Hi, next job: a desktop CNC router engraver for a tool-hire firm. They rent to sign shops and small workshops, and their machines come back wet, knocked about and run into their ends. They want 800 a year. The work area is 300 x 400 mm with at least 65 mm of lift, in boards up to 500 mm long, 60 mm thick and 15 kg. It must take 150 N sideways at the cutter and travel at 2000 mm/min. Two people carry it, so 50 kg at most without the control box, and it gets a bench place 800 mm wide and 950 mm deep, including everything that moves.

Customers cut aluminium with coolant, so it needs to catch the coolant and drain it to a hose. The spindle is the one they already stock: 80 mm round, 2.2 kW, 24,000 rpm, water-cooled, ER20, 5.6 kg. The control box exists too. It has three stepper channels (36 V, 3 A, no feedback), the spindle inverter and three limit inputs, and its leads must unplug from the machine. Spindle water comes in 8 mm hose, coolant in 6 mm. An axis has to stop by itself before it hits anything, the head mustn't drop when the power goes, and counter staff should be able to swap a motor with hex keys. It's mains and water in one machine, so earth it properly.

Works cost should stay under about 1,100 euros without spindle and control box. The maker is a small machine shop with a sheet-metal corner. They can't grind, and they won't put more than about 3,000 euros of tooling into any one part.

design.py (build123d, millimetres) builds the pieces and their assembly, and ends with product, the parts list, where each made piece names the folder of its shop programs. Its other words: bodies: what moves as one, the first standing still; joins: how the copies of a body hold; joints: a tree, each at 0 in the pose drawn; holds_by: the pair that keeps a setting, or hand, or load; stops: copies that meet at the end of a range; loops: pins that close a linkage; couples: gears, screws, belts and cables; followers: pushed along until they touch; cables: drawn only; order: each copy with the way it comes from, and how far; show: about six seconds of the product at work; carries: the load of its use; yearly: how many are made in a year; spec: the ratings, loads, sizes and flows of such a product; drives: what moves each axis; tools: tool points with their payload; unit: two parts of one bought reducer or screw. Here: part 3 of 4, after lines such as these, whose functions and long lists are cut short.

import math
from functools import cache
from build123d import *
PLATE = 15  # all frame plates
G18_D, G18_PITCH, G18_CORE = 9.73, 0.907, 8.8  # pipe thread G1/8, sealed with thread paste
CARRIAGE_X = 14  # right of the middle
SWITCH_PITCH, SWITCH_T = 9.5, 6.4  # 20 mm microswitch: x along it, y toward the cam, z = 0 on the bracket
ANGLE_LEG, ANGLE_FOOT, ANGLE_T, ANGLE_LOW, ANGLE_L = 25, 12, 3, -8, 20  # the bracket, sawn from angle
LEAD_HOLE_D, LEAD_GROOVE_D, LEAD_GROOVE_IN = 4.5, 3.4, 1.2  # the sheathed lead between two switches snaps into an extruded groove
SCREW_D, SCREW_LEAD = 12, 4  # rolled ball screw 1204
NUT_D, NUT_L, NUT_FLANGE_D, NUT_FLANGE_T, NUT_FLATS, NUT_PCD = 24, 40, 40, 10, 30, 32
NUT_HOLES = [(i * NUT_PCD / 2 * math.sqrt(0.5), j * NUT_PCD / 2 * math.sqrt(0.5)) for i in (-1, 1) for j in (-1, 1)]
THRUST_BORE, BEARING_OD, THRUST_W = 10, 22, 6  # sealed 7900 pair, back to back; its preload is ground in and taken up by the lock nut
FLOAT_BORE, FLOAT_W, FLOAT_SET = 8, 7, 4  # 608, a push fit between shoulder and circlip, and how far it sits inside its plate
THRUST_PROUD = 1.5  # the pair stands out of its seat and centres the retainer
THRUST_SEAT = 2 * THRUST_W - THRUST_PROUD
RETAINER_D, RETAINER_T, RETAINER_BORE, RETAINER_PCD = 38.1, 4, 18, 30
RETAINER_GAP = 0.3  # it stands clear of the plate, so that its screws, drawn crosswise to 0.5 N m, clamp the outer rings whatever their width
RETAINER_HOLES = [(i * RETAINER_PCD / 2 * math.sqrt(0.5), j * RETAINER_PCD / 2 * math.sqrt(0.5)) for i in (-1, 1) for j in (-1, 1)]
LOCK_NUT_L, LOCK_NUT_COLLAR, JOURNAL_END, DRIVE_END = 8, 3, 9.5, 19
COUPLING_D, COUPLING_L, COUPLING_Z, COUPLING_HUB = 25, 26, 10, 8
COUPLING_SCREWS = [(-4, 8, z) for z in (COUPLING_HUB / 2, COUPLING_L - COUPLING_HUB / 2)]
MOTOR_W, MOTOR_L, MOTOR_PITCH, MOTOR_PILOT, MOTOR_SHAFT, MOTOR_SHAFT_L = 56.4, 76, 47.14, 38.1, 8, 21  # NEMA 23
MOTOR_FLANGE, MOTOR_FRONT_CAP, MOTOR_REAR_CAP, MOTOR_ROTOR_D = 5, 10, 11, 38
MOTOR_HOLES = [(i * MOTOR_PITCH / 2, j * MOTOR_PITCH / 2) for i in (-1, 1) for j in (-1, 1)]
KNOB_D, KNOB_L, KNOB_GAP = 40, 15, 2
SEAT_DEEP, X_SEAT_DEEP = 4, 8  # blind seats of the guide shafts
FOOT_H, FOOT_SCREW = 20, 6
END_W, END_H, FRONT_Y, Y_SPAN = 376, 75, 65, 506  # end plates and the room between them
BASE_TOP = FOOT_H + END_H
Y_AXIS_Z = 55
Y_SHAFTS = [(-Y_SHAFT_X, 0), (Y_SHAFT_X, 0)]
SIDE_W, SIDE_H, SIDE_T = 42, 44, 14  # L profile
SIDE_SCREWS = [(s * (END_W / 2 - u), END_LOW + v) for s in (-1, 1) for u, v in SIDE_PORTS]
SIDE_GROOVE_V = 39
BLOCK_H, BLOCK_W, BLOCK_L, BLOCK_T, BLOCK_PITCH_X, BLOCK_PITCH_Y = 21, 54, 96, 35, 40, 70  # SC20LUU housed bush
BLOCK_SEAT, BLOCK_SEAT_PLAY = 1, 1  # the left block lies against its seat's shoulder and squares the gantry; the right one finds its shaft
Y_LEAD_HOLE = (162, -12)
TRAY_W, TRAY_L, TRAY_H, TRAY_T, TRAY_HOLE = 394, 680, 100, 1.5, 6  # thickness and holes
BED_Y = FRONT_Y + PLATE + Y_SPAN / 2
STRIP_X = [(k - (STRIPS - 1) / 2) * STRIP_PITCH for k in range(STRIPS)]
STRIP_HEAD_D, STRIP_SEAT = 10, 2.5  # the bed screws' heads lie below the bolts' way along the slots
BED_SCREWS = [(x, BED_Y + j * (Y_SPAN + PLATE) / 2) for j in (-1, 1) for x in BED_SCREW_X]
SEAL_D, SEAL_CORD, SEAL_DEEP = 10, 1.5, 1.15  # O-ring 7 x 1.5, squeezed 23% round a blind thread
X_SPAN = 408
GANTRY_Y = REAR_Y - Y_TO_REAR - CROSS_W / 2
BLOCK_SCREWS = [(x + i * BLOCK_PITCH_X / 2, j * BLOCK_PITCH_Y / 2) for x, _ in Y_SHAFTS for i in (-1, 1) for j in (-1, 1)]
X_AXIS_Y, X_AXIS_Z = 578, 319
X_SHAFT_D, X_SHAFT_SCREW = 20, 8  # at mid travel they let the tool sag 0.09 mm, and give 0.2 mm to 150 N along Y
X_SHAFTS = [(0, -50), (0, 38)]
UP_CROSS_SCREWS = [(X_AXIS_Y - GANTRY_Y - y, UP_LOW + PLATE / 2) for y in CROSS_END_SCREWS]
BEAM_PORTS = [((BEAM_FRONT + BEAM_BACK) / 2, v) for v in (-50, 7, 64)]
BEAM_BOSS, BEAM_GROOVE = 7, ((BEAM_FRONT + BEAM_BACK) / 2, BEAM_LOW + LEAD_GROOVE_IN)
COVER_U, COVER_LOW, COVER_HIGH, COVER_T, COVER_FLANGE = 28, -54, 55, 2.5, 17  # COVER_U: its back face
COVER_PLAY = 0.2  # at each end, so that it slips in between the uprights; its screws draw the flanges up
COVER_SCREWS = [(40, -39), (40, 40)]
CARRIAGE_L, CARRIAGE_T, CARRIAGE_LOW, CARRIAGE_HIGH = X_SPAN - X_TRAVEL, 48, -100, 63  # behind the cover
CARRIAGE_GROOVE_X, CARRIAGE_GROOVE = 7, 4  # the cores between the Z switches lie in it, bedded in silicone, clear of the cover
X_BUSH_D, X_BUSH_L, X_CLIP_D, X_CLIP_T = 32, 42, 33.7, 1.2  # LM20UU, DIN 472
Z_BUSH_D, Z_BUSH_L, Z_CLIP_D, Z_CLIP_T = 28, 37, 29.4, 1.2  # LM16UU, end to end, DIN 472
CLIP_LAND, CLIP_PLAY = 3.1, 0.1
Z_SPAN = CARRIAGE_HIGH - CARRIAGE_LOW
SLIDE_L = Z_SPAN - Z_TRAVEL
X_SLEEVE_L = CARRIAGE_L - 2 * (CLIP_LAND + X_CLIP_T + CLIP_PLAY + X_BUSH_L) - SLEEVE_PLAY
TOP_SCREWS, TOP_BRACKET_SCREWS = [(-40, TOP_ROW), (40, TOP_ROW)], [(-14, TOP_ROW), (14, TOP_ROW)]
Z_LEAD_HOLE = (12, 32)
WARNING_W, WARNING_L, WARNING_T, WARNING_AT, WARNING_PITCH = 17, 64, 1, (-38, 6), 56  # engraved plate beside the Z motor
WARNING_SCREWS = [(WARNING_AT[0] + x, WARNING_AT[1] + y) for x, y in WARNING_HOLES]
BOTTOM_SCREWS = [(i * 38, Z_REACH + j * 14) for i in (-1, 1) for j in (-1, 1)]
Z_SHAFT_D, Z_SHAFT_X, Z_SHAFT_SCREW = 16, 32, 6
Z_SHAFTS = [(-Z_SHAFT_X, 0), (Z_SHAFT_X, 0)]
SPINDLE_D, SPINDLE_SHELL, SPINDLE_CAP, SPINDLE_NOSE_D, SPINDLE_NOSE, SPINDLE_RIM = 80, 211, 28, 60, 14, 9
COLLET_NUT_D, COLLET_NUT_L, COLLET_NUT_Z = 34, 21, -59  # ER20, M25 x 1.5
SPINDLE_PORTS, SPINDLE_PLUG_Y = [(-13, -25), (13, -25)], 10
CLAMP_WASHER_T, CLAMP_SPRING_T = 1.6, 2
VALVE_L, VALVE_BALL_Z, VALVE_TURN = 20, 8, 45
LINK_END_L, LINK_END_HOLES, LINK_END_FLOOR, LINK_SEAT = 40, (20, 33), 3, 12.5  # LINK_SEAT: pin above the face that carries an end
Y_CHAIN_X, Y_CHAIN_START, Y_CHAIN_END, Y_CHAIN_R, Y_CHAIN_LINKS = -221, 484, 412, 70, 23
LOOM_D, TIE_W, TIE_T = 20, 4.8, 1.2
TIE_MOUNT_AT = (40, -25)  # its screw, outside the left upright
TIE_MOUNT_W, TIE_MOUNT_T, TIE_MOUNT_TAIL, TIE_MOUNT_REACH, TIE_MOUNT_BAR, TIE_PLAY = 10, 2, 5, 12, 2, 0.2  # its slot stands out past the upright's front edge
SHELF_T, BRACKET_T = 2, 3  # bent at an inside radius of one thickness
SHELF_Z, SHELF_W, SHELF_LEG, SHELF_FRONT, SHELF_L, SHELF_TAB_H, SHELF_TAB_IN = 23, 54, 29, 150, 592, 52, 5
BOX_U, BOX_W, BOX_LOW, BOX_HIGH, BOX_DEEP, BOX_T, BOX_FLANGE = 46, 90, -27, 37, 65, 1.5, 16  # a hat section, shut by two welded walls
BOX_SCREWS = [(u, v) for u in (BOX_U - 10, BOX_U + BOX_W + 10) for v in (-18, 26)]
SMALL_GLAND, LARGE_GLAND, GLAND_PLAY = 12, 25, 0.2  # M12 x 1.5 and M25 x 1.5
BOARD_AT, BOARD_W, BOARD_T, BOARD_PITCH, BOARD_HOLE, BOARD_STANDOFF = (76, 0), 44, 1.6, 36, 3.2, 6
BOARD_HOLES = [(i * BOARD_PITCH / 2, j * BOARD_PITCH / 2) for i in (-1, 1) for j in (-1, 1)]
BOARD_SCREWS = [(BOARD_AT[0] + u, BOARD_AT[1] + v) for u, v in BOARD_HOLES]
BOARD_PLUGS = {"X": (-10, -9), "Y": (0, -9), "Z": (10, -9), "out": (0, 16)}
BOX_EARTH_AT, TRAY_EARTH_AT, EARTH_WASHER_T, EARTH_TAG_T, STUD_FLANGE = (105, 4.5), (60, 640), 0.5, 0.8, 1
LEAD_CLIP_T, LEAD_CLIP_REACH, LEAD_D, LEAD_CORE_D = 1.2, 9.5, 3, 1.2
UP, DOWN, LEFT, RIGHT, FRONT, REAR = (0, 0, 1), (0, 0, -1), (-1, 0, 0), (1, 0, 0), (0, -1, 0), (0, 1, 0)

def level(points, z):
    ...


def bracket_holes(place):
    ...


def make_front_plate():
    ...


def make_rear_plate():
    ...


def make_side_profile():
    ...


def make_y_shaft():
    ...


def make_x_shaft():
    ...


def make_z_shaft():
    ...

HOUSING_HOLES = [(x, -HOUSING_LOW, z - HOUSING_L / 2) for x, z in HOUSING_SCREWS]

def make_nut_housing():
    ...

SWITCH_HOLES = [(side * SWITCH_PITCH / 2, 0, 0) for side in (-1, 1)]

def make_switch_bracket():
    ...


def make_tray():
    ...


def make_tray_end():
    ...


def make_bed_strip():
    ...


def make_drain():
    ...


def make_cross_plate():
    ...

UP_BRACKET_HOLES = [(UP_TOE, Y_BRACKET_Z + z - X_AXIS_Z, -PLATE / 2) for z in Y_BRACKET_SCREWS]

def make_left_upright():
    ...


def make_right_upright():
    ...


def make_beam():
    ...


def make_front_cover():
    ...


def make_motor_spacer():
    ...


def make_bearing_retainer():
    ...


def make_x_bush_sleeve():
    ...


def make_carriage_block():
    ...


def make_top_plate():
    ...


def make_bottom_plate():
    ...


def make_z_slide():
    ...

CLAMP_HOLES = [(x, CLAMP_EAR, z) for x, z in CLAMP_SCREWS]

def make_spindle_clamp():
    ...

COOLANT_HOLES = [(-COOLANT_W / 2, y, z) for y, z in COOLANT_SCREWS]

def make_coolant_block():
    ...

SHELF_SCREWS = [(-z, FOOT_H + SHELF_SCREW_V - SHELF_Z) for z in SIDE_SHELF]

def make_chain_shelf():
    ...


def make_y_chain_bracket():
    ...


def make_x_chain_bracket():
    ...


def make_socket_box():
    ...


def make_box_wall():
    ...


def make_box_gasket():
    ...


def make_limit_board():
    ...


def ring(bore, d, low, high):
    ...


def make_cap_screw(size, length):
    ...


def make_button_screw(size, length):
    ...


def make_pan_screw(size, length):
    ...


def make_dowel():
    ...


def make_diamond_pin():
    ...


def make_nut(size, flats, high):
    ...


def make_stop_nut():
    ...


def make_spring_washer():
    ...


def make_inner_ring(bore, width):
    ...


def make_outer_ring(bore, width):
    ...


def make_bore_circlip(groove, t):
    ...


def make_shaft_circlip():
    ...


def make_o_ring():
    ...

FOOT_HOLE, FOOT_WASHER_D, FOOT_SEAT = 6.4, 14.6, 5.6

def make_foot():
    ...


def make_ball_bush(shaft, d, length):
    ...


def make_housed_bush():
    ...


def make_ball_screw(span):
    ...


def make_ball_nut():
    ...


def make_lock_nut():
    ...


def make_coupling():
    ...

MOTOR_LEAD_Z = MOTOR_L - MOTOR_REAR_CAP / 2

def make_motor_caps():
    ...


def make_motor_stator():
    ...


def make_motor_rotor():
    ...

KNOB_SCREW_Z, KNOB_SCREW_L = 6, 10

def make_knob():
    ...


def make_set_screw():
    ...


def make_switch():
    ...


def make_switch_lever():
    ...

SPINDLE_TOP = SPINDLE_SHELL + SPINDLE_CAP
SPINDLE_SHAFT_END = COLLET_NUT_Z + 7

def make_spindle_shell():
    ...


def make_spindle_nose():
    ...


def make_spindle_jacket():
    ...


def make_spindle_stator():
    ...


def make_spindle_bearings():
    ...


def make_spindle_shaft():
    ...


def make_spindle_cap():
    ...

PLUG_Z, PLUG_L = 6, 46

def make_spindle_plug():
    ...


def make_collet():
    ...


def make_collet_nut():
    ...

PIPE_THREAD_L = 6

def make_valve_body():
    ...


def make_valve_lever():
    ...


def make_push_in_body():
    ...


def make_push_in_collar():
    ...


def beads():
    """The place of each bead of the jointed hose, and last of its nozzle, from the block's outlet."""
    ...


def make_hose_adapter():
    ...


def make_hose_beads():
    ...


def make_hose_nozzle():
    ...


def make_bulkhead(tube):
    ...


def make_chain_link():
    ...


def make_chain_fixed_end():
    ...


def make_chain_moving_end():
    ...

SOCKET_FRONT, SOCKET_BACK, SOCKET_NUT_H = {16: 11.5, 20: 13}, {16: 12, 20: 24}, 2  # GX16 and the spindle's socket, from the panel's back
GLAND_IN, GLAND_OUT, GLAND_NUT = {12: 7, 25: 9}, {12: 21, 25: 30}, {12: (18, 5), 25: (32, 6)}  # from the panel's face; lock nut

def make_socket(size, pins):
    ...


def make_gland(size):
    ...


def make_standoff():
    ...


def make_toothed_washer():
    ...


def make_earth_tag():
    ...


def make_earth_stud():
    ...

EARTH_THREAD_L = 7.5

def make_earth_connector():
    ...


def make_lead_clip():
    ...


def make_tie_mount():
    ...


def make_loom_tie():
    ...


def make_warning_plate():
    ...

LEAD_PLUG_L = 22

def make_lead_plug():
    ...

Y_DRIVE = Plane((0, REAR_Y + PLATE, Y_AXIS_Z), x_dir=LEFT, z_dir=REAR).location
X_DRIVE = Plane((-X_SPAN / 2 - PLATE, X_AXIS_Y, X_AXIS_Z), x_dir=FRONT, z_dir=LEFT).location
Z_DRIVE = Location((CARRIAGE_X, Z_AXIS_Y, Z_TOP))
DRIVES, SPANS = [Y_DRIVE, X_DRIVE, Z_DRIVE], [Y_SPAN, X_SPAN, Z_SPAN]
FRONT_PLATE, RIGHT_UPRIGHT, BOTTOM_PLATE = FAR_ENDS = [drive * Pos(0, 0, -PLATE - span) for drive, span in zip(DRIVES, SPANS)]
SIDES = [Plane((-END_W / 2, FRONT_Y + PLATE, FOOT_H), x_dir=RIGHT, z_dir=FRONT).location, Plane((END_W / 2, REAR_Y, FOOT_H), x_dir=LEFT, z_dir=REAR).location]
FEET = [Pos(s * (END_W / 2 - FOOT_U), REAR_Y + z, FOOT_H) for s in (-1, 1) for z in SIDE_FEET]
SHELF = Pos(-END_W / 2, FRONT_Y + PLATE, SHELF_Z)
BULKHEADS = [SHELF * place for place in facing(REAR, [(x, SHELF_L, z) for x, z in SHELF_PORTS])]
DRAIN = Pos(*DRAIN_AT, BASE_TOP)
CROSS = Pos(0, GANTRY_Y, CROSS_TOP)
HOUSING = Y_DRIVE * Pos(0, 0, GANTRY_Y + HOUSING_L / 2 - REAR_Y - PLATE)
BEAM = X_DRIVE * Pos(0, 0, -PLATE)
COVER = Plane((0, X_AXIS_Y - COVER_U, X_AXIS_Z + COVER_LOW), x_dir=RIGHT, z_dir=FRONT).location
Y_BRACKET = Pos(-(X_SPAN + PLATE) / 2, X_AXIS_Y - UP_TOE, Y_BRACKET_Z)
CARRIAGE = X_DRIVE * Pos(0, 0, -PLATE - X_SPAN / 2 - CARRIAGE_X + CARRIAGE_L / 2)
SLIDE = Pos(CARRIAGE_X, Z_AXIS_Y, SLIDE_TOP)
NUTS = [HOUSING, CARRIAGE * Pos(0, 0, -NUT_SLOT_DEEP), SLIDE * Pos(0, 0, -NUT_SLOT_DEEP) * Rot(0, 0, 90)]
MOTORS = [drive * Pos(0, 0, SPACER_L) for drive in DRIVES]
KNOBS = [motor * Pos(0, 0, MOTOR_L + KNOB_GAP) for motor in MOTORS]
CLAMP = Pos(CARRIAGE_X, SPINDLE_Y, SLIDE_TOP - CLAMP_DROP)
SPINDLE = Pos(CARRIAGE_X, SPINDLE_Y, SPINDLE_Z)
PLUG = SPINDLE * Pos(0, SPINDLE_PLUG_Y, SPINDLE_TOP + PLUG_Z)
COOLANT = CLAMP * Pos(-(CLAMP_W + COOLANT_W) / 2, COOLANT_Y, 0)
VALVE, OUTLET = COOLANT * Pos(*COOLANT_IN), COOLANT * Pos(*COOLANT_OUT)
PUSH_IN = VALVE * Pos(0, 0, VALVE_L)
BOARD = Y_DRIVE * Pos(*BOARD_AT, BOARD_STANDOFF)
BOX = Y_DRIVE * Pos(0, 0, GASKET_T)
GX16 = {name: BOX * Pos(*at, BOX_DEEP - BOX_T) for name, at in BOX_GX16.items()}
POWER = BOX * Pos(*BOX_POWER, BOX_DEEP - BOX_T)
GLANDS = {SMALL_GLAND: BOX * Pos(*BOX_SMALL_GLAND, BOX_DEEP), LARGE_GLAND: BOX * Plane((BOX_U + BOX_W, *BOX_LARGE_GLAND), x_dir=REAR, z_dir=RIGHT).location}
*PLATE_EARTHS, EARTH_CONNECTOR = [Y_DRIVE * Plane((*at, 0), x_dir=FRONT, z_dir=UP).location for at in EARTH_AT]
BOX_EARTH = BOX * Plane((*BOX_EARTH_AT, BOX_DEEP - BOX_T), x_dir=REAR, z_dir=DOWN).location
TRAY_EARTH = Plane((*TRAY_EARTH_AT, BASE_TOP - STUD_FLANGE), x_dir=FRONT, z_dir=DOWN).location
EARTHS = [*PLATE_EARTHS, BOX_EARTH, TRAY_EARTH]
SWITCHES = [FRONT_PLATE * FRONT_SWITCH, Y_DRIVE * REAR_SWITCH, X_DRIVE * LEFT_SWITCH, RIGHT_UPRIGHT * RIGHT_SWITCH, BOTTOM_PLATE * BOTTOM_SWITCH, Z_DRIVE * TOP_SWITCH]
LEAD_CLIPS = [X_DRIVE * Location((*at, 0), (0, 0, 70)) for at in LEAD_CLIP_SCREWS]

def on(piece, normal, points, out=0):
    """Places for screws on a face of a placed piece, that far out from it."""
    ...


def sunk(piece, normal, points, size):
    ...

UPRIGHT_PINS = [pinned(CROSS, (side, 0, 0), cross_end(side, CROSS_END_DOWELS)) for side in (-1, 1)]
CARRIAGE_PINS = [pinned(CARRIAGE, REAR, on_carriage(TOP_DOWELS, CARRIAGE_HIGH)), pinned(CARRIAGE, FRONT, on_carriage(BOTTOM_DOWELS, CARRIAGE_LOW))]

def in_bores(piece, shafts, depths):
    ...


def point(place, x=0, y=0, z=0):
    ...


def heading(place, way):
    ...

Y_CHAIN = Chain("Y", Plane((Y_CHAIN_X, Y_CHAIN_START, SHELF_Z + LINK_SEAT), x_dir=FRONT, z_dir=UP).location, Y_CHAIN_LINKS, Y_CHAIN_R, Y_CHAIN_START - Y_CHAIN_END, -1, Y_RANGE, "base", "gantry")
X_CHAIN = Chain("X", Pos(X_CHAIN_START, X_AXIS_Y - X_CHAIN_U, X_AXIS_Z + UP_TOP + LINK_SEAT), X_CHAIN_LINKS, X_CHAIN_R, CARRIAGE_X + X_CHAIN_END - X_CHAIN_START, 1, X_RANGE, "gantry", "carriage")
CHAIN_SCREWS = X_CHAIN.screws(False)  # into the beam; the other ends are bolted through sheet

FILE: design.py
CHAIN_BOLTS = [(place, t) for chain, moving, t in ((Y_CHAIN, False, SHELF_T), (Y_CHAIN, True, BRACKET_T), (X_CHAIN, True, BRACKET_T)) for place in chain.screws(moving)]
X_LEAD_PLUG = Plane((-256, 490, 238), z_dir=(0.6, -0.4, -0.7)).location
Z_LEAD_PLUG = Plane((76, 522, 391), z_dir=(-0.4, 0.9, 0.1)).location
Y_LEAD_PLUG = Plane((-52, 713.5, 57), x_dir=DOWN, z_dir=LEFT).location
TIE_MOUNT = X_DRIVE * Pos(*TIE_MOUNT_AT)
LOOM_TIE = Pos(*point(TIE_MOUNT, TIE_MOUNT_REACH + LOOM_D / 2, 0, TIE_MOUNT_T / 2))

if __name__ == "__main__":
    side_profile, y_shaft, x_shaft, z_shaft, tray_end, bed_strip = make_side_profile(), make_y_shaft(), make_x_shaft(), make_z_shaft(), make_tray_end(), make_bed_strip()
    spacer, retainer, x_sleeve, switch_bracket, box_wall = make_motor_spacer(), make_bearing_retainer(), make_x_bush_sleeve(), make_switch_bracket(), make_box_wall()
    foot, o_ring, dowel, diamond_pin, housed_bush, link, standoff = make_foot(), make_o_ring(), make_dowel(), make_diamond_pin(), make_housed_bush(), make_chain_link(), make_standoff()
    x_bush, z_bush = make_ball_bush(X_SHAFT_D, X_BUSH_D, X_BUSH_L), make_ball_bush(Z_SHAFT_D, Z_BUSH_D, Z_BUSH_L)
    x_clip, z_clip, shaft_clip = make_bore_circlip(X_CLIP_D, X_CLIP_T), make_bore_circlip(Z_CLIP_D, Z_CLIP_T), make_shaft_circlip()
    caps, stator, rotor, knob, set_screw, coupling, lock_nut = make_motor_caps(), make_motor_stator(), make_motor_rotor(), make_knob(), make_set_screw(), make_coupling(), make_lock_nut()
    thrust_inner, thrust_outer = make_inner_ring(THRUST_BORE, THRUST_W), make_outer_ring(THRUST_BORE, THRUST_W)
    float_inner, float_outer = make_inner_ring(FLOAT_BORE, FLOAT_W), make_outer_ring(FLOAT_BORE, FLOAT_W)
    switch, lever, gx16, lead_plug = make_switch(), make_switch_lever(), make_socket(16, 4), make_lead_plug()
    fixed_end, moving_end, under_box = make_chain_fixed_end(), make_chain_moving_end(), Location((0, 0, -BOX_T), (180, 0, 0))
    thrust_places = [drive * Pos(0, 0, k * THRUST_W - THRUST_SEAT) for drive in DRIVES for k in (0, 1)]
    float_places = [end * Pos(0, 0, -FLOAT_SET - FLOAT_W) for end in FAR_ENDS]
    x_clip_deep, z_clip_deep = CLIP_LAND + X_CLIP_T + CLIP_PLAY, CLIP_LAND + Z_CLIP_T + CLIP_PLAY
    assembly = Compound(children=[
        FRONT_PLATE * make_front_plate(),  # Front plate-1
        Y_DRIVE * make_rear_plate(),  # Rear plate-1
        *[place * side_profile for place in SIDES],  # Side profile
        *[place * make_cap_screw(5, 25) for place in sunk(Y_DRIVE, UP, level(SIDE_SCREWS, 0), 5) + sunk(FRONT_PLATE, DOWN, level(SIDE_SCREWS, -PLATE), 5)],  # Frame screw
        *[place * foot for place in FEET],  # Foot
        *[place * ring(FOOT_HOLE, FOOT_WASHER_D, -FOOT_SEAT, 1 - FOOT_SEAT) for place in FEET],  # Foot washer
        *[on(place, DOWN, [(0, 0, -FOOT_SEAT)])[0] * make_cap_screw(FOOT_SCREW, 12) for place in FEET],  # Foot screw
        *[FRONT_PLATE * Pos(x, y, -SEAT_DEEP) * y_shaft for x, y in Y_SHAFTS],  # Y shaft
        *[place * make_cap_screw(8, 25) for place in on(FRONT_PLATE, DOWN, level(Y_SHAFTS, -PLATE))],  # Y shaft front screw
        *[place * ring(8.4, 24, 0, 2) for place in on(Y_DRIVE, UP, level(Y_SHAFTS, 0))],  # Y shaft washer
        *[place * make_cap_screw(8, 16) for place in on(Y_DRIVE, UP, level(Y_SHAFTS, 0), 2)],  # Y shaft rear screw
        SHELF * make_chain_shelf(),  # Chain shelf-1
        *[place * make_button_screw(4, 8) for place in on(SHELF, LEFT, [(-SHELF_T, y, z) for y, z in SHELF_SCREWS])],  # Shelf screw
        *[place * make_bulkhead(8) for place in BULKHEADS[:2]],  # Water union
        BULKHEADS[2] * make_bulkhead(6),  # Coolant union-1
        *[place * Pos(0, 0, -SHELF_T - 4) * make_nut(14, 17, 4) for place in BULKHEADS],  # Union nut
        Pos(0, TRAY_T, BASE_TOP) * make_tray(),  # Tray-1
        *[Location((0, y, BASE_TOP), (90, 0, 0)) * tray_end for y in (TRAY_T, TRAY_L)],  # Tray end
        DRAIN * make_drain(),  # Drain-1
        TRAY_EARTH * Pos(0, 0, -STUD_FLANGE) * make_earth_stud(),  # Earth stud-1
        *[Pos(x, y, BASE_TOP - SEAL_DEEP / 2) * o_ring for x, y in BED_SCREWS],  # Tray seal
        *[Pos(x, BED_Y, BASE_TOP + TRAY_T) * bed_strip for x in STRIP_X],  # Bed strip
        *[Pos(x, y, BASE_TOP + TRAY_T + STRIP_SEAT) * make_button_screw(5, 12) for x, y in BED_SCREWS],  # Bed screw
        Y_DRIVE * make_box_gasket(),  # Box gasket-1
        BOX * make_socket_box(),  # Socket box-1
        *[BOX * Location((BOX_U, v, 0), (90, 0, 0)) * box_wall for v in (BOX_LOW + BOX_T, BOX_HIGH)],  # Box wall
        *[place * make_button_screw(4, 10) for place in on(BOX, UP, level(BOX_SCREWS, BOX_T))],  # Box screw
        *[place * gx16 for name, place in GX16.items() if name != "limits"],  # Motor socket
        GX16["limits"] * make_socket(16, 5),  # Limit socket-1
        *[place * Pos(0, 0, BOX_T) * make_nut(16, 18, SOCKET_NUT_H) for place in GX16.values()],  # Socket nut
        POWER * make_socket(20, 4),  # Spindle socket-1
        POWER * Pos(0, 0, BOX_T) * make_nut(20, 23, SOCKET_NUT_H),  # Spindle socket nut-1
        GLANDS[SMALL_GLAND] * make_gland(SMALL_GLAND),  # Small gland-1
        GLANDS[LARGE_GLAND] * make_gland(LARGE_GLAND),  # Large gland-1
        GLANDS[SMALL_GLAND] * under_box * make_nut(SMALL_GLAND, *GLAND_NUT[SMALL_GLAND]),  # Small gland nut-1
        GLANDS[LARGE_GLAND] * under_box * make_nut(LARGE_GLAND, *GLAND_NUT[LARGE_GLAND]),  # Large gland nut-1
        *[Y_DRIVE * Pos(u, v, 0) * standoff for u, v in BOARD_SCREWS],  # Board standoff
        BOARD * make_limit_board(),  # Limit board-1
        *[place * make_pan_screw(3, 5) for place in on(BOARD, UP, level(BOARD_HOLES, BOARD_T))],  # Board screw
        *[place * make_toothed_washer() for place in (*EARTHS, EARTH_CONNECTOR)],  # Earth washer
        EARTH_CONNECTOR * Pos(0, 0, EARTH_WASHER_T) * make_earth_connector(),  # Earth connector-1
        *[place * Pos(0, 0, EARTH_WASHER_T) * make_earth_tag() for place in EARTHS],  # Earth tag
        *[place * Pos(0, 0, EARTH_WASHER_T + EARTH_TAG_T) * make_pan_screw(4, 8) for place in PLATE_EARTHS],  # Earth screw
        BOX_EARTH * under_box * make_pan_screw(4, 10),  # Box earth screw-1
        *[place * Pos(0, 0, EARTH_WASHER_T + EARTH_TAG_T) * make_stop_nut() for place in (BOX_EARTH, TRAY_EARTH)],  # Earth nut
        Y_DRIVE * make_ball_screw(Y_SPAN),  # Y ball screw-1
        X_DRIVE * make_ball_screw(X_SPAN),  # X ball screw-1
        Z_DRIVE * make_ball_screw(Z_SPAN),  # Z ball screw-1
        NUTS[0] * make_ball_nut(),  # Y ball nut-1
        NUTS[1] * make_ball_nut(),  # X ball nut-1
        NUTS[2] * make_ball_nut(),  # Z ball nut-1
        *[place * make_cap_screw(4, 20) for nut in NUTS for place in on(nut, UP, level(NUT_HOLES, NUT_FLANGE_T))],  # Ball nut screw
        *[place * thrust_inner for place in thrust_places],  # Thrust bearing inner ring
        *[place * thrust_outer for place in thrust_places],  # Thrust bearing outer ring
        *[place * float_inner for place in float_places],  # End bearing inner ring
        *[place * float_outer for place in float_places],  # End bearing outer ring
        *[place * Pos(0, 0, -0.85) * shaft_clip for place in float_places],  # End circlip
        *[drive * Pos(0, 0, RETAINER_GAP) * retainer for drive in DRIVES],  # Bearing retainer
        *[place * make_cap_screw(3, 10) for drive in DRIVES for place in on(drive, UP, level(RETAINER_HOLES, RETAINER_GAP + RETAINER_T))],  # Retainer screw
        *[drive * Pos(0, 0, THRUST_PROUD) * lock_nut for drive in DRIVES],  # Lock nut
        *[drive * Pos(0, 0, COUPLING_Z) * coupling for drive in DRIVES],  # Coupling
        *[place * make_cap_screw(3, 10) for drive in DRIVES for place in on(drive * Pos(0, 0, COUPLING_Z), LEFT, COUPLING_SCREWS)],  # Coupling screw
        *[drive * spacer for drive in DRIVES],  # Motor spacer
        *[motor * caps for motor in MOTORS],  # Motor caps
        *[motor * stator for motor in MOTORS],  # Motor stator
        *[motor * rotor for motor in MOTORS],  # Motor rotor
        *[place * make_cap_screw(5, 60) for motor in MOTORS for place in on(motor, UP, level(MOTOR_HOLES, MOTOR_FLANGE))],  # Motor screw
        *[place * knob for place in KNOBS],  # Knob
        *[on(place, RIGHT, [(MOTOR_SHAFT / 2 - 0.5 + KNOB_SCREW_L, 0, KNOB_SCREW_Z)])[0] * set_screw for place in KNOBS],  # Knob screw
        *[Location((x, GANTRY_Y, Y_AXIS_Z + BLOCK_H), (0, 180, 0)) * housed_bush for x, _ in Y_SHAFTS],  # Y bearing block
        HOUSING * make_nut_housing(),  # Nut housing-1
        CROSS * make_cross_plate(),  # Cross plate-1

        *[place * make_cap_screw(5, 45) for place in on(CROSS, DOWN, level(BLOCK_SCREWS, BLOCK_SEAT - PLATE), BLOCK_T)],  # Block screw
        *[place * make_cap_screw(5, 50) for place in on(HOUSING, FRONT, HOUSING_HOLES)],  # Housing screw
        *[place * dowel for place, _ in UPRIGHT_PINS],  # Upright dowel
        *[place * diamond_pin for _, place in UPRIGHT_PINS],  # Upright diamond pin
        X_DRIVE * make_left_upright(),  # Left upright-1
        RIGHT_UPRIGHT * make_right_upright(),  # Right upright-1
        *[place * make_cap_screw(6, 20) for place in sunk(X_DRIVE, UP, level(UP_CROSS_SCREWS + BEAM_PORTS, 0), 6) + sunk(RIGHT_UPRIGHT, DOWN, level(UP_CROSS_SCREWS + BEAM_PORTS, -PLATE), 6)],  # Upright screw
        BEAM * make_beam(),  # Beam-1
        *[RIGHT_UPRIGHT * Pos(u, v, -X_SEAT_DEEP) * x_shaft for u, v in X_SHAFTS],  # X shaft
        *[place * make_cap_screw(X_SHAFT_SCREW, 20) for place in on(X_DRIVE, UP, level(X_SHAFTS, 0)) + on(RIGHT_UPRIGHT, DOWN, level(X_SHAFTS, -PLATE))],  # X shaft screw
        *[place * make_lead_clip() for place in LEAD_CLIPS],  # Lead clip
        *[place * Pos(0, 0, 2 * LEAD_CLIP_T) * make_pan_screw(4, 8) for place in LEAD_CLIPS],  # Lead clip screw
        COVER * make_front_cover(),  # Front cover-1
        *[place * make_pan_screw(4, 10) for place in on(BEAM, DOWN, level(COVER_SCREWS, 0), COVER_PLAY + COVER_T) + on(RIGHT_UPRIGHT, UP, level(COVER_SCREWS, 0), COVER_PLAY + COVER_T)],  # Cover screw
        Y_BRACKET * make_y_chain_bracket(),  # Y chain bracket-1
        *[place * make_cap_screw(4, 12) for place in on(X_DRIVE, RIGHT, UP_BRACKET_HOLES, BRACKET_T)],  # Y bracket screw
        CARRIAGE * make_carriage_block(),  # Carriage block-1
        *[place * x_bush for place in in_bores(CARRIAGE, X_SHAFTS, (x_clip_deep + X_BUSH_L, CARRIAGE_L - x_clip_deep))],  # X bush
        *[place * x_sleeve for place in in_bores(CARRIAGE, X_SHAFTS, [(CARRIAGE_L + X_SLEEVE_L) / 2])],  # X bush sleeve
        *[place * x_clip for place in in_bores(CARRIAGE, X_SHAFTS, (x_clip_deep - CLIP_PLAY / 2, CARRIAGE_L - CLIP_LAND - CLIP_PLAY / 2))],  # X circlip
        Z_DRIVE * make_top_plate(),  # Top plate-1
        BOTTOM_PLATE * make_bottom_plate(),  # Bottom plate-1
        *[place * dowel for place, _ in CARRIAGE_PINS],  # Carriage dowel
        *[place * diamond_pin for _, place in CARRIAGE_PINS],  # Carriage diamond pin
        *[place * make_cap_screw(6, 20) for place in sunk(Z_DRIVE, UP, level(TOP_SCREWS, 0), 6) + sunk(BOTTOM_PLATE, DOWN, level(BOTTOM_SCREWS, -PLATE), 6)],  # Carriage screw
        *[BOTTOM_PLATE * Pos(x, y, -SEAT_DEEP) * z_shaft for x, y in Z_SHAFTS],  # Z shaft
        *[place * make_cap_screw(Z_SHAFT_SCREW, 20) for place in sunk(BOTTOM_PLATE, DOWN, level(Z_SHAFTS, -PLATE), Z_SHAFT_SCREW)],  # Z shaft screw
        Z_DRIVE * make_x_chain_bracket(),  # X chain bracket-1
        *[place * make_cap_screw(6, 30) for place in on(Z_DRIVE, UP, level(TOP_BRACKET_SCREWS, BRACKET_T))],  # X bracket screw
        Z_DRIVE * Pos(*WARNING_AT) * make_warning_plate(),  # Warning plate-1
        *[place * make_pan_screw(3, 5) for place in on(Z_DRIVE, UP, level(WARNING_SCREWS, WARNING_T))],  # Warning plate screw
        SLIDE * make_z_slide(),  # Z slide-1
        *[place * z_bush for place in in_bores(SLIDE, Z_SHAFTS, (z_clip_deep + Z_BUSH_L, SLIDE_L - z_clip_deep))],  # Z bush
        *[place * z_clip for place in in_bores(SLIDE, Z_SHAFTS, (z_clip_deep - CLIP_PLAY / 2, SLIDE_L - CLIP_LAND - CLIP_PLAY / 2))],  # Z circlip
        *[place * switch_bracket for place in SWITCHES],  # Switch bracket
        *[at * make_cap_screw(3, 10) for place in SWITCHES for at in on(place, LEFT, bracket_holes(Pos()), ANGLE_T)],  # Switch bracket screw
        *[place * switch for place in SWITCHES],  # Limit switch
        *[place * lever for place in SWITCHES],  # Switch lever
        *[at * make_cap_screw(2, 10) for place in SWITCHES for at in on(place, UP, SWITCH_HOLES, SWITCH_T)],  # Switch screw
        CLAMP * make_spindle_clamp(),  # Spindle clamp-1
        *[place * ring(8.4, 16, 0, CLAMP_WASHER_T) for place in on(CLAMP, FRONT, CLAMP_HOLES)],  # Clamp washer
        *[place * make_spring_washer() for place in on(CLAMP, FRONT, CLAMP_HOLES, CLAMP_WASHER_T)],  # Clamp spring washer
        *[place * make_cap_screw(8, 100) for place in on(CLAMP, FRONT, CLAMP_HOLES, CLAMP_WASHER_T + CLAMP_SPRING_T)],  # Clamp screw
        SPINDLE * make_spindle_shell(),  # Spindle shell-1
        SPINDLE * make_spindle_nose(),  # Spindle nose-1
        SPINDLE * make_spindle_jacket(),  # Spindle jacket-1
        SPINDLE * make_spindle_stator(),  # Spindle stator-1
        SPINDLE * make_spindle_bearings(),  # Spindle bearings-1
        SPINDLE * make_spindle_shaft(),  # Spindle rotor-1
        SPINDLE * Pos(0, 0, SPINDLE_SHELL) * make_spindle_cap(),  # Spindle cap-1
        PLUG * make_spindle_plug(),  # Spindle plug-1
        SPINDLE * Pos(0, 0, SPINDLE_SHAFT_END) * make_collet(),  # Collet-1
        SPINDLE * Pos(0, 0, COLLET_NUT_Z) * make_collet_nut(),  # Collet nut-1
        COOLANT * make_coolant_block(),  # Coolant block-1
        *[place * make_cap_screw(4, 25) for place in on(COOLANT, LEFT, COOLANT_HOLES)],  # Coolant block screw
        VALVE * make_valve_body(),  # Valve body-1
        VALVE * Location((0, 0, VALVE_BALL_Z), (0, -VALVE_TURN, 0)) * make_valve_lever(),  # Valve lever-1
        PUSH_IN * make_push_in_body(),  # Push-in fitting-1
        PUSH_IN * make_push_in_collar(),  # Push-in collar-1
        OUTLET * Rot(90, 0, 0) * make_hose_adapter(),  # Hose adapter-1
        OUTLET * make_hose_beads(),  # Hose beads-1
        OUTLET * beads()[-1] * make_hose_nozzle(),  # Hose nozzle-1
        *[place * link for place in Y_CHAIN.links],  # Y chain link
        *[place * link for place in X_CHAIN.links],  # X chain link
        Y_CHAIN.place * fixed_end,  # Y chain fixed end-1
        X_CHAIN.place * fixed_end,  # X chain fixed end-1
        Y_CHAIN.end * moving_end,  # Y chain moving end-1
        X_CHAIN.end * moving_end,  # X chain moving end-1
        *[place * make_button_screw(4, 8) for place in CHAIN_SCREWS],  # Chain screw
        *[place * make_button_screw(4, 12) for place, _ in CHAIN_BOLTS],  # Chain bolt
        *[on(place, DOWN, [(0, 0, -LINK_END_FLOOR - t)])[0] * make_stop_nut() for place, t in CHAIN_BOLTS],  # Chain nut
        *[place * lead_plug for place in (X_LEAD_PLUG, Z_LEAD_PLUG, Y_LEAD_PLUG)],  # Motor plug
        TIE_MOUNT * make_tie_mount(),  # Tie mount-1
        TIE_MOUNT * Pos(0, 0, TIE_MOUNT_T) * make_pan_screw(4, 8),  # Tie mount screw-1
        LOOM_TIE * make_loom_tie(),  # Loom tie-1
    ])


# ================================================================ cables and hoses
def cable(d, finish, *stations):
    """Stations are (body, point) or (body, point, direction); a missing direction is taken from the neighbours."""
    through = []
    for k, (body, at, *way) in enumerate(stations):
        before, after = Vector(stations[max(k - 1, 0)][1]), Vector(stations[min(k + 1, len(stations) - 1)][1])
        way = Vector(way[0]) if way else (Vector(at) - before).normalized() + (after - Vector(at)).normalized() if 0 < k < len(stations) - 1 else after - before
        through.append([body, list(at), [round(c, 3) for c in way.normalized()]])
    return {"d": d, "finish": finish, "through": through}


def port(body, place, at, way):
    return body, point(place, *at), heading(place, way)


def free(body, *points):
    return [(body, p) for p in points]


def beside(bundle, u, v):
    """A strand's way inside a wrapped bundle, u and v off its middle."""
    side, stations = Vector(RIGHT), []
    for body, at, way in bundle["through"]:
        side = (side - Vector(way) * side.dot(Vector(way))).normalized()
        stations.append((body, [round(c, 1) for c in Vector(at) + side * u + side.cross(Vector(way)) * v], way))
    return stations


def spiral(bundle, pitch=14, d=3):
    """The raised edge of a bundle's spiral wrap, a station at each quarter turn."""
    bodies, points, ways = zip(*bundle["through"])
    line, r = Spline(*map(Vector, points), tangents=[Vector(ways[0]), Vector(ways[-1])]), bundle["d"] / 2 - d / 4
    count, out, stations = round(4 * line.length / pitch), Vector(FRONT), []
    for k in range(count + 1):
        way = line % (k / count)
        out = way.cross(out).normalized()
        stations.append((bodies[0], [round(c, 1) for c in line @ (k / count) + out * r], way.cross(out) * 2 * math.pi * r + way * pitch))
    return cable(d, bundle["finish"], *stations)


LOOM = cable(LOOM_D, "black plastic", ("gantry", (-222, 474, 203), (-0.15, 0.75, 0.65)), *free("gantry", (-226, 498, 229), (-223, 512, 261)), port("gantry", LOOM_TIE, (0, 0, 0), UP),
             *free("gantry", (-220, 516, 330), (-224, 518, 365), (-231, 527, 400), (-232, 549, 429), (-215, 582, 436)), ("gantry", (-185, 599, 421), (0.8, 0.2, -0.5)))
WRAP = cable(18, "black plastic", ("carriage", (-10, 601, 508), (-1, -0.1, 0.4)), ("carriage", (-34, 594, 518)), ("carriage", (-61, 580, 530), (-0.7, -0.55, 0.45)))


def through_gland(size, x=0, y=0):
    return [port("base", GLANDS[size], (x, y, z), UP) for z in (-GLAND_IN[size], GLAND_OUT[size])]


def to_gantry(u, v, in_gland):
    """Through the large gland, along the shelf and through the Y chain."""
    return [*through_gland(LARGE_GLAND, *in_gland), ("base", (Y_CHAIN_X + u, 570, SHELF_Z + 18 + v), FRONT), *Y_CHAIN.lane(u, v)]


def to_carriage(u, v):
    """Up the loom and through the X chain."""
    return [*beside(LOOM, 0.55 * u, 0.8 * v), *X_CHAIN.lane(-u, v)[1:]]


def in_wrap(u, v):
    return beside(WRAP, 0.45 * u, 0.7 * v)


def from_union(k, u, v):
    return [port("base", BULKHEADS[k], (0, 0, -3), DOWN), port("base", BULKHEADS[k], (0, 0, -30), DOWN), *Y_CHAIN.lane(u, v), *to_carriage(u, v), *in_wrap(u, v)]


def from_socket(place, size=16):
    return port("base", place, (0, 0, -SOCKET_BACK[size]), DOWN)


def to_earth(place, way=REAR):
    return port("base", place, (0, -15, EARTH_WASHER_T + 2.5), way)


def from_board(name, way=UP):
    return port("base", BOARD, (*BOARD_PLUGS[name], BOARD_T), way)


def to_motor(body, k):
    return port(body, MOTORS[k], (MOTOR_W / 2 - 4, 0, MOTOR_LEAD_Z), LEFT)


def through_plate(body, drive, at):
    return [port(body, drive, (*at, z), DOWN) for z in (2, -PLATE - 2)]


def switch_loop(body, near, far, side, lead, link, apart, sheathed=True):
    """A two-core lead to the near switch, and two cores side by side on to the far one, which lies in series. Where an extruded groove holds them, they keep the lead's sheath. None of them moves with its own axis."""

    def tag(n, x, direction, back=0):
        return port(body, SWITCHES[n], (8 * x, -9.3 - back, SWITCH_T / 2), direction)

    def core(way):
        return [(body, [round(c + way * a * LEAD_CORE_D / 2, 1) for c, a in zip(at, apart)], *more) for at, *more in link]

    cores = [cable(LEAD_CORE_D, "black rubber", tag(near, -side, FRONT), *core(-1), tag(far, -1, REAR)), cable(LEAD_CORE_D, "black rubber", tag(near, side, FRONT, 2), *core(1), tag(far, 1, REAR))]
    return [cable(LEAD_D, "black rubber", *lead, tag(near, side, REAR)), *cores, *[cable(LEAD_D, "black plastic", *core(0)[1:-1])] * sheathed]


def through_plug(body, place):
    return [port(body, place, (0, 0, z), DOWN) for z in (LEAD_PLUG_L / 2, -LEAD_PLUG_L / 2)]


def into_spindle(x, y):
    return [port("slide", SPINDLE, (x, y, SPINDLE_TOP + z), DOWN) for z in (26, 10)]


# Supply, all from the control box, where a 20 A fuse, the mains switch and the emergency stop lie in series ahead of both the inverter and the DC supplies:
#   36 V, 10 A  three chopper drivers at 3 A a phase -> GX16-4 sockets (5 A) -> 4 x 0.75 mm2 -> the Y, X and Z steppers; no brakes, no encoders
#   220 V three-phase, 0 to 400 Hz, 8 A, 12 A peak  inverter -> 25 A socket with a leading earth pin -> screened chain cable 4 x 1.5 mm2, for bends of 6 diameters -> 25 A plug -> spindle
#   earth  the control box's own 2.5 mm2 lead latches onto a connector in the rear plate; the socket's earth pin, the spindle's earth core, the box and the tray each end on a screw of their own there
#   24 V, 0.1 A  GX16-5 socket -> limit board with a 0.2 A fuse -> one 2 x 0.25 mm2 loop an axis through two normally closed switches -> the control box's three inputs
#   water, 0.3 bar  two 8 mm unions -> spindle jacket;  coolant (water with rust inhibitor), 2 bar  6 mm union -> valve -> block -> nozzle -> tray -> drain
# In the chains each layer leaves its cables 10% and its hoses 20% of play, and the spindle's cable lies on the outside of the bend
LANES = {"spindle": (-8.1, -4.6), "Z motor": (-0.3, -5.6), "water out": (7.8, -4.6), "X motor": (-8.3, 3), "water in": (0, 4.4), "coolant": (8.3, 3), "X limits": (-10.7, 7.3), "Z limits": (10.7, 7.3)}
Y_GROOVE = (SIDE_T - LEAD_GROOVE_IN - END_W / 2, FOOT_H + SIDE_GROOVE_V)
X_GROOVE = (X_AXIS_Y - BEAM_GROOVE[0], X_AXIS_Z + BEAM_GROOVE[1])
Z_GROOVE = (CARRIAGE_X + CARRIAGE_GROOVE_X, X_AXIS_Y - CARRIAGE_T / 2 + CARRIAGE_GROOVE - 1.5)
CABLES = [
    LOOM,
    WRAP,
    spiral(LOOM),
    spiral(WRAP),
    cable(8, "black rubber", from_socket(POWER, 20), port("base", BOX, (92, -2, 24), (1, 0.1, 0)), *to_gantry(*LANES["spindle"], (-4, 0)), *to_carriage(*LANES["spindle"]), *in_wrap(*LANES["spindle"]), *free("carriage", (-72, 545, 557)),
          *free("slide", (-55, 505, 574), (-26, 475, 574), (3, 452, 551)), port("slide", PLUG, (0, 0, PLUG_L + 4), DOWN), port("slide", PLUG, (0, 0, 14), DOWN)),
    cable(8, "clear", *from_union(0, *LANES["water in"]), *free("carriage", (-77, 545, 545)), *free("slide", (-58, 495, 566), (-30, 452, 570), (-7, 422, 550)), *into_spindle(*SPINDLE_PORTS[0])),
    cable(8, "clear", *from_union(1, *LANES["water out"]), *free("carriage", (-77, 551, 561)), *free("slide", (-50, 500, 583), (-15, 453, 575), (15, 423, 542)), *into_spindle(*SPINDLE_PORTS[1])),
    cable(6, "clear", *from_union(2, *LANES["coolant"]), *free("carriage", (-88, 540, 513), (-100, 500, 475)), *free("slide", (-92, 462, 430), (-62, 438, 390)), port("slide", PUSH_IN, (0, 0, 24), DOWN), port("slide", PUSH_IN, (0, 0, 2), DOWN)),
    cable(6, "black rubber", from_socket(GX16["Z motor"]), port("base", BOX, (108, 11, 30), (1, -0.4, -0.2)), *to_gantry(*LANES["Z motor"], (2.3, 3.3)), *to_carriage(*LANES["Z motor"]),
          *free("carriage", (-8, 598, 503), (-14, 578, 495), (4, 563, 467), (36, 561, 429), (60, 552, 405)), *through_plug("carriage", Z_LEAD_PLUG), *free("carriage", (85, 494, 403), (80, 496, 445), (68, 506, 489)), to_motor("carriage", 2)),
    cable(6, "black rubber", from_socket(GX16["X motor"]), *to_gantry(*LANES["X motor"], (2.3, -3.3)), *free("gantry", (-234, 460, 195)), *through_plug("gantry", X_LEAD_PLUG), *free("gantry", (-293, 512, 274), (-320, 526, 305)), to_motor("gantry", 1)),
    cable(6, "black rubber", from_socket(GX16["Y motor"]), port("base", BOX, (105, 4.5, 33.5), (-1, -1, 0)), *through_gland(SMALL_GLAND), *through_plug("base", Y_LEAD_PLUG), to_motor("base", 0)),
    *switch_loop("base", 1, 0, -1, [from_board("Y"), port("base", BOX, (95, -4, 22), RIGHT), *through_gland(LARGE_GLAND, -2.2, -5.9), port("base", BOX, (178, -8, 17), (0, -1, -0.5)), *through_plate("base", Y_DRIVE, Y_LEAD_HOLE)],
                 [((-165, 552, 44),), ((-170, 532, 58),), *[((Y_GROOVE[0], y, Y_GROOVE[1]), FRONT) for y in (515, 148)], ((-170, 131, 58),), ((-168, 114, 44),)], UP),
    *switch_loop("gantry", 2, 3, 1, [from_board("X"), port("base", BOX, (89, -4, 25), RIGHT), *to_gantry(*LANES["X limits"], (6.4, 0)), *free("gantry", (-228, 475, 174)),
                                     *[port("gantry", clip, (-LEAD_CLIP_REACH, 0, LEAD_D / 2 + LEAD_CLIP_T), REAR) for clip in LEAD_CLIPS], *free("gantry", (-221.5, 625, 238), (-208, 640, 249))],
                 [((-168, 633, 256),), ((-146, 613, 257),), *[((x, *X_GROOVE), RIGHT) for x in (-128, 128)], ((146, 613, 257),), ((170, 633, 250),)], REAR),
    *switch_loop("carriage", 5, 4, -1, [from_board("Z"), port("base", BOX, (101, -4, 28), RIGHT), *to_gantry(*LANES["Z limits"], (-2.2, 5.9)), *to_carriage(*LANES["Z limits"]), *free("carriage", (-8, 586, 494), (-4, 566, 484), (22, 548, 440)),
                                        *through_plate("carriage", Z_DRIVE, Z_LEAD_HOLE)],
                 [((21.5, 541, 374),), ((Z_GROOVE[0], 549, 379), REAR), *[((*Z_GROOVE, z), DOWN) for z in (372, 266)], ((20, 551, 257),), ((12, 547, 252),), ((3, 540, 249),)], RIGHT, sheathed=False),
    cable(4, "black rubber", from_board("out"), from_socket(GX16["limits"])[:2] + (REAR,)),
    cable(2.4, "green rubber", from_socket(POWER, 20), port("base", BOX, (84, -19, 26), RIGHT), port("base", BOX, (102, -19, 12), DOWN), to_earth(PLATE_EARTHS[0])),
    cable(2.4, "green rubber", from_socket(POWER, 20), port("base", BOX, (88, 12, 24), (1, 0.5, -0.3)), port("base", BOX, (102, 18, 12), DOWN), to_earth(PLATE_EARTHS[1])),  # the spindle's earth core, from where its sheath ends
    cable(2.4, "green rubber", to_earth(BOX_EARTH, FRONT), port("base", BOX, (78, 7, 48), DOWN), port("base", BOX, (92, 28, 24), (1, 0.3, -1)), to_earth(PLATE_EARTHS[2])),
    cable(2.4, "green rubber", to_earth(TRAY_EARTH, FRONT), ("base", (94, 622, 83), FRONT), to_earth(PLATE_EARTHS[3])),
]


# ================================================================ the product
def made(material, finish, *names, **more):
    return {name: {"folder": name.lower().replace(" ", "_"), "material": material, "finish": finish, **more} for name in names}


def bought(name, what, material, finish, grams, *threads, **more):
    return {name: {"bought": what, "material": material, "finish": finish, "grams": grams, **({"threads": list(threads)} if threads else {}), **more}}


def standard(what, *names, finish="blackened steel"):
    return {name: {"bought": what, "finish": finish} for name in names}


def thread(male, d, pitch, start, end):
    start, end = ([0, 0, p] if isinstance(p, (int, float)) else list(p) for p in (start, end))
    return {"male": male, "d": d, "pitch": pitch, "from": start, "to": end}


def copies(name, first, last=None):
    """Name-1 to Name-first, or Name-first to Name-last."""
    return [f"{name}-{k}" for k in (range(first, last + 1) if last else range(1, first + 1))]


def one(*names):
    return [f"{name}-1" for name in names]


def put(names, way=None, travel=None):
    names = names if isinstance(names, list) else [names]
    return {"put": names, **({"from": list(way), "travel": travel} if way else {})}


def group(name, steps, way, travel):
    return [{"group": name, "steps": steps}, put(f"@{name}", way, travel)]


def opposite(way):
    return tuple(-c for c in way)


PLATE_ALLOY, PROFILE_ALLOY, SILVER = "aluminium 6061-T6", "aluminium 6063-T6", "anodised aluminium"
STEPPER = "NEMA 23 stepper motor 57 x 76, double shaft 8, 36 V 3 A, 1.5 N m"
SPINDLE_MOTOR = "water-cooled spindle motor 80 mm, ER20, 220 V 2200 W, 24000 rpm"
SWITCH = "sealed roller lever microswitch 20 x 10 x 6.4, changeover, IP67, 24 V 3 A"
JOINTED_HOSE = "jointed coolant hose 1/4 inch, G1/8, 16 beads and round nozzle"
THRUST_PAIR = "sealed angular contact ball bearing 7900 2RS, 10 x 22 x 6, one of a matched DB pair with light preload"
DIAMOND_PIN = "small-head diamond locating pin 16 long, press-fit shank 6, head 4.98, hardened and ground"
FOOT = "rubber foot 38 x 20, screw hole M6, 36 kg"
AXES = "YXZ"
CARRIERS = ["base", "gantry", "carriage", "slide"]
MOTOR_TORQUE, SCREW_EFFICIENCY, RAPID = 1.5, 0.9, 2000  # N m holding; mm a minute
PEAK_FORCE = round(MOTOR_TORQUE * 2 * math.pi * SCREW_EFFICIENCY / SCREW_LEAD * 1000, -1)  # at the rapid speed a stepper gives half of it
# No axis has a brake: without current the motor's detent and the drag of seals and wipers, about 0.09 N m, hold the slide's 0.04 N m

PIECES = {
    **made(PLATE_ALLOY, SILVER, "Front plate", "Rear plate", "Cross plate", "Left upright", "Right upright", "Top plate", "Bottom plate", "Nut housing"),
    **made(PLATE_ALLOY, "aluminium", "Bearing retainer", "X bush sleeve"),
    **made(PLATE_ALLOY, "#e0601a anodised aluminium", "Coolant block"),
    **made(PROFILE_ALLOY, SILVER, "Side profile", "Bed strip", "Carriage block", "Z slide", "Spindle clamp", "Switch bracket"),
    **made(PROFILE_ALLOY, "#7d8a99 anodised aluminium", "Beam"),
    **made(PROFILE_ALLOY, "#18181a anodised aluminium", "Motor spacer"),
    **made("hardened shaft steel", "chrome", "Y shaft", "X shaft", "Z shaft"),
    **made("mild steel S235", "zinc steel", "Chain shelf", "Y chain bracket", "X chain bracket"),
    **made("aluminium 5052-H32", SILVER, "Front cover"),
    **made("stainless steel 304", "stainless steel", "Tray", "Tray end", "Drain"),
    **made("steel DC01", "light grey paint", "Socket box", "Box wall"),
    **made("foam", "black rubber", "Box gasket"),  # closed-cell EPDM
    **made("FR4", "green", "Limit board"),
    # Screws without a nylon nut or a lock washer go in with medium thread locker, the bed screws with thread sealant
    **standard("ISO4762 M2x10", "Switch screw"),
    **standard("ISO4762 M3x10", "Coupling screw", "Retainer screw", "Switch bracket screw"),
    **standard("ISO4762 M4x12", "Y bracket screw"),
    **standard("ISO4762 M4x20", "Ball nut screw"),
    **standard("ISO4762 M4x25", "Coolant block screw"),
    **standard("ISO4762 M5x25", "Frame screw"),
    **standard("ISO4762 M5x45", "Block screw"),
    **standard("ISO4762 M5x50", "Housing screw"),
    **standard("ISO4762 M5x60", "Motor screw"),
    **standard("ISO4762 M6x12", "Foot screw"),
    **standard("ISO4762 M6x20", "Upright screw", "Carriage screw", "Z shaft screw"),
    **standard("ISO4762 M6x30", "X bracket screw"),
    **standard("ISO4762 M8x16", "Y shaft rear screw"),
    **standard("ISO4762 M8x20", "X shaft screw"),
    **standard("ISO4762 M8x25", "Y shaft front screw"),
    **standard("ISO4762 M8x100", "Clamp screw"),
    **standard("ISO7380 M4x8", "Shelf screw", "Chain screw"),
    **standard("ISO7380 M4x10", "Box screw"),
    **standard("ISO7380 M4x12", "Chain bolt"),
    **standard("ISO7380 M5x12", "Bed screw", finish="stainless steel"),
    **standard("ISO7045 M3x5", "Board screw", "Warning plate screw", finish="zinc steel"),
    **standard("ISO7045 M4x8", "Earth screw", "Lead clip screw", "Tie mount screw", finish="zinc steel"),
    **standard("ISO7045 M4x10", "Box earth screw", finish="zinc steel"),
    **standard("ISO7045 M4x10", "Cover screw", finish="stainless steel"),
    **standard("ISO4026 M4x10", "Knob screw"),
    **standard("ISO10511 M4", "Chain nut", "Earth nut", finish="zinc steel"),
    **standard("ISO7089 M8", "Clamp washer", finish="zinc steel"),
    **standard("ISO2338 5x16", "Upright dowel", "Carriage dowel", finish="ground steel"),
    **standard("BEARING 608", "End bearing inner ring", "End bearing outer ring", finish="ground steel"),  # 2RS, sealed on both sides
    "Tray seal": {"bought": "ORING 7x1.5", "material": "rubber NBR", "finish": "black rubber"},
    **bought("Upright diamond pin", DIAMOND_PIN, "bearing steel", "ground steel", 2),
    **bought("Carriage diamond pin", DIAMOND_PIN, "bearing steel", "ground steel", 2),
    **bought("Clamp spring washer", "spring lock washer M8, DIN 127 B, 8.1 x 14.8 x 2", "zinc steel", "zinc steel", 1.6),
    **bought("Y shaft washer", "large washer ISO7093 M8, 24 x 2", "zinc steel", "zinc steel", 6),
    **bought("Foot", FOOT, "rubber", "black rubber", 22),
    **bought("Foot washer", FOOT, "zinc steel", "zinc steel", 1),  # moulded into the foot
    **bought("Thrust bearing inner ring", THRUST_PAIR, "bearing steel", "ground steel", 3),
    **bought("Thrust bearing outer ring", THRUST_PAIR, "bearing steel", "ground steel", 6),
    **bought("End circlip", "shaft circlip DIN 471 8 x 0.8, groove 7.6 x 0.9", "spring steel", "blackened spring steel", 0.2, flexible=True),
    **bought("X circlip", "bore circlip DIN 472 32 x 1.2, groove 33.7 x 1.3", "spring steel", "blackened spring steel", 2.2, flexible=True),
    **bought("Z circlip", "bore circlip DIN 472 28 x 1.2, groove 29.4 x 1.3", "spring steel", "blackened spring steel", 1.8, flexible=True),
    **bought("X bush", "linear ball bush 20 x 32 x 42, standard, 882 N", "bearing steel", "ground steel", 87),
    **bought("Z bush", "linear ball bush 16 x 28 x 37, standard, 774 N", "bearing steel", "ground steel", 69),
    **bought("Y bearing block", "housed linear ball bush 20, long, block 54 x 96 x 41, 1400 N", "aluminium", "aluminium", 570),  # bolted through, with the M5 that its holes pass
    **bought("Lock nut", "ball screw lock nut M10 x 1 with set screw", "steel", "blackened steel", 11, thread(False, THRUST_BORE, 1, 0, LOCK_NUT_L)),
    **bought("Coupling", "clamping beam coupling 25 x 26, bores 8 and 8, relieved under the beams, 2 N m", "aluminium", "aluminium", 26, *[thread(False, 3, 0.5, (0.5, y, z), (8, y, z)) for _, y, z in COUPLING_SCREWS]),
    **bought("Motor caps", STEPPER, "die-cast aluminium", "aluminium", 150),
    **bought("Motor stator", STEPPER, "laminated steel", "black paint", 560),
    **bought("Motor rotor", STEPPER, "steel", "ground steel", 340),
    **bought("Knob", "fluted hand knob 40 x 15, bore 8, with M4 insert", "bakelite", "black plastic", 25, thread(False, 4, 0.7, (MOTOR_SHAFT / 2, 0, KNOB_SCREW_Z), (KNOB_D / 2, 0, KNOB_SCREW_Z))),
    **bought("Limit switch", SWITCH, "pbt", "black plastic", 1.6),
    **bought("Switch lever", SWITCH, "stainless spring steel 301", "stainless steel", 0.25),
    **bought("Spindle shell", SPINDLE_MOTOR, "stainless steel 304", "polished stainless steel", 800),
    **bought("Spindle nose", SPINDLE_MOTOR, "stainless steel 304", "stainless steel", 950),
    **bought("Spindle jacket", SPINDLE_MOTOR, "aluminium", "aluminium", 500),
    **bought("Spindle stator", SPINDLE_MOTOR, "laminated steel and copper", "copper", 1350),
    **bought("Spindle bearings", SPINDLE_MOTOR, "bearing steel", "ground steel", 180),
    **bought("Spindle rotor", SPINDLE_MOTOR, "alloy steel", "ground steel", 1150, thread(True, 25, 1.5, SPINDLE_SHAFT_END, SPINDLE_SHAFT_END + 15)),
    **bought("Spindle cap", SPINDLE_MOTOR, "stainless steel 304", "polished stainless steel", 670, thread(True, 20, 1, (0, SPINDLE_PLUG_Y, SPINDLE_CAP + 5), (0, SPINDLE_PLUG_Y, SPINDLE_CAP + 14))),
    **bought("Spindle plug", "circular cable plug 20 mm with strain relief, 3 poles and leading earth, keyed, IP67, 500 V 25 A", "zinc alloy, nickel plated", "nickel", 35, thread(False, 20, 1, 0, 8)),
    **bought("Collet", "collet ER20, 6 mm", "spring steel", "ground steel", 35),
    **bought("Collet nut", "collet nut ER20 A, M25 x 1.5", "steel", "blackened steel", 60, thread(False, 25, 1.5, 5, COLLET_NUT_L)),
    **bought("Valve body", "mini ball valve G1/8, male to female, lever, 15 bar", "brass", "brass", 25, thread(True, G18_D, G18_PITCH, 0, -PIPE_THREAD_L), thread(False, G18_D, G18_PITCH, VALVE_L, VALVE_L - PIPE_THREAD_L - 0.5)),
    **bought("Valve lever", "mini ball valve G1/8, male to female, lever, 15 bar", "brass and plastic", "#e8281e plastic", 4),
    **bought("Push-in fitting", "straight push-in fitting for 6 mm hose, G1/8, 10 bar", "brass", "brass", 14, thread(True, G18_D, G18_PITCH, 0, -PIPE_THREAD_L)),
    **bought("Push-in collar", "straight push-in fitting for 6 mm hose, G1/8, 10 bar", "pom", "#3f86f0 plastic", 0.3),
    **bought("Hose adapter", JOINTED_HOSE, "pom", "#f5b030 plastic", 2, thread(True, G18_D, G18_PITCH, 0, -PIPE_THREAD_L)),
    **bought("Hose beads", JOINTED_HOSE, "pom", "#3420b4 plastic", 24),
    **bought("Hose nozzle", JOINTED_HOSE, "pom", "#f58a14 plastic", 2),
    **bought("Water union", "push-in bulkhead union M14 x 1, 8 mm tube, 10 bar", "brass", "nickel", 24, thread(True, 14, 1, 0, -14)),
    **bought("Coolant union", "push-in bulkhead union M14 x 1, 6 mm tube, 10 bar", "brass", "nickel", 26, thread(True, 14, 1, 0, -14)),
    **bought("Union nut", "hex lock nut M14x1, 17 across flats, 4 high", "brass", "nickel", 3, thread(False, 14, 1, 0, 4)),
    **bought("Motor socket", "GX16-4 panel socket, keyed, 125 V 5 A", "zinc alloy, nickel plated", "nickel", 12, thread(True, 16, 1, 0, SOCKET_FRONT[16])),
    **bought("Limit socket", "GX16-5 panel socket, keyed, 125 V 5 A", "zinc alloy, nickel plated", "nickel", 12, thread(True, 16, 1, 0, SOCKET_FRONT[16])),
    **bought("Socket nut", "hex lock nut M16x1, 18 across flats, 2 high", "brass", "nickel", 1.4, thread(False, 16, 1, 0, SOCKET_NUT_H)),
    **bought("Spindle socket", "circular panel socket 20 mm with rear hood, 3 poles and leading earth, keyed, IP67, 500 V 25 A", "zinc alloy, nickel plated", "nickel", 22, thread(True, 20, 1, 0, SOCKET_FRONT[20])),
    **bought("Spindle socket nut", "hex lock nut M20x1, 23 across flats, 2 high", "brass", "nickel", 2.4, thread(False, 20, 1, 0, SOCKET_NUT_H)),
    **bought("Small gland", "nylon cable gland M12 x 1.5, grips 3.5 to 7 mm", "PA6", "black plastic", 4, thread(True, SMALL_GLAND, 1.5, 0, -GLAND_IN[SMALL_GLAND])),
    **bought("Large gland", "nylon cable gland M25 x 1.5, grips 9 to 17 mm", "PA6", "black plastic", 19, thread(True, LARGE_GLAND, 1.5, 0, -GLAND_IN[LARGE_GLAND])),
    **bought("Small gland nut", "gland lock nut M12 x 1.5, 18 across flats, 5 high", "PA6", "black plastic", 1, thread(False, SMALL_GLAND, 1.5, 0, GLAND_NUT[SMALL_GLAND][1])),
    **bought("Large gland nut", "gland lock nut M25 x 1.5, 32 across flats, 6 high", "PA6", "black plastic", 3, thread(False, LARGE_GLAND, 1.5, 0, GLAND_NUT[LARGE_GLAND][1])),

    **bought("Board standoff", "brass board pillar M3, 6 high, male to female", "brass", "brass", 1.3, thread(True, 3, 0.5, 0, -6), thread(False, 3, 0.5, BOARD_STANDOFF, 1)),
    **bought("Earth washer", "toothed lock washer DIN 6797 A, M4", "spring steel", "zinc steel", 0.1),
    **bought("Earth tag", "crimped ring tag for M4, 1.5 mm2", "tinned copper", "tin", 0.7),
    **bought("Earth connector", "latching single-pole earth connector, 6 mm pin on an M4 stud, with cable socket for 2.5 mm2", "brass", "nickel", 6, thread(True, 4, 0.7, 0, -EARTH_THREAD_L)),
    **bought("Earth stud", "weld stud M4 x 10, ISO 13918 PT, stainless A2", "stainless steel 304", "stainless steel", 0.9, thread(True, 4, 0.7, 2, 10)),
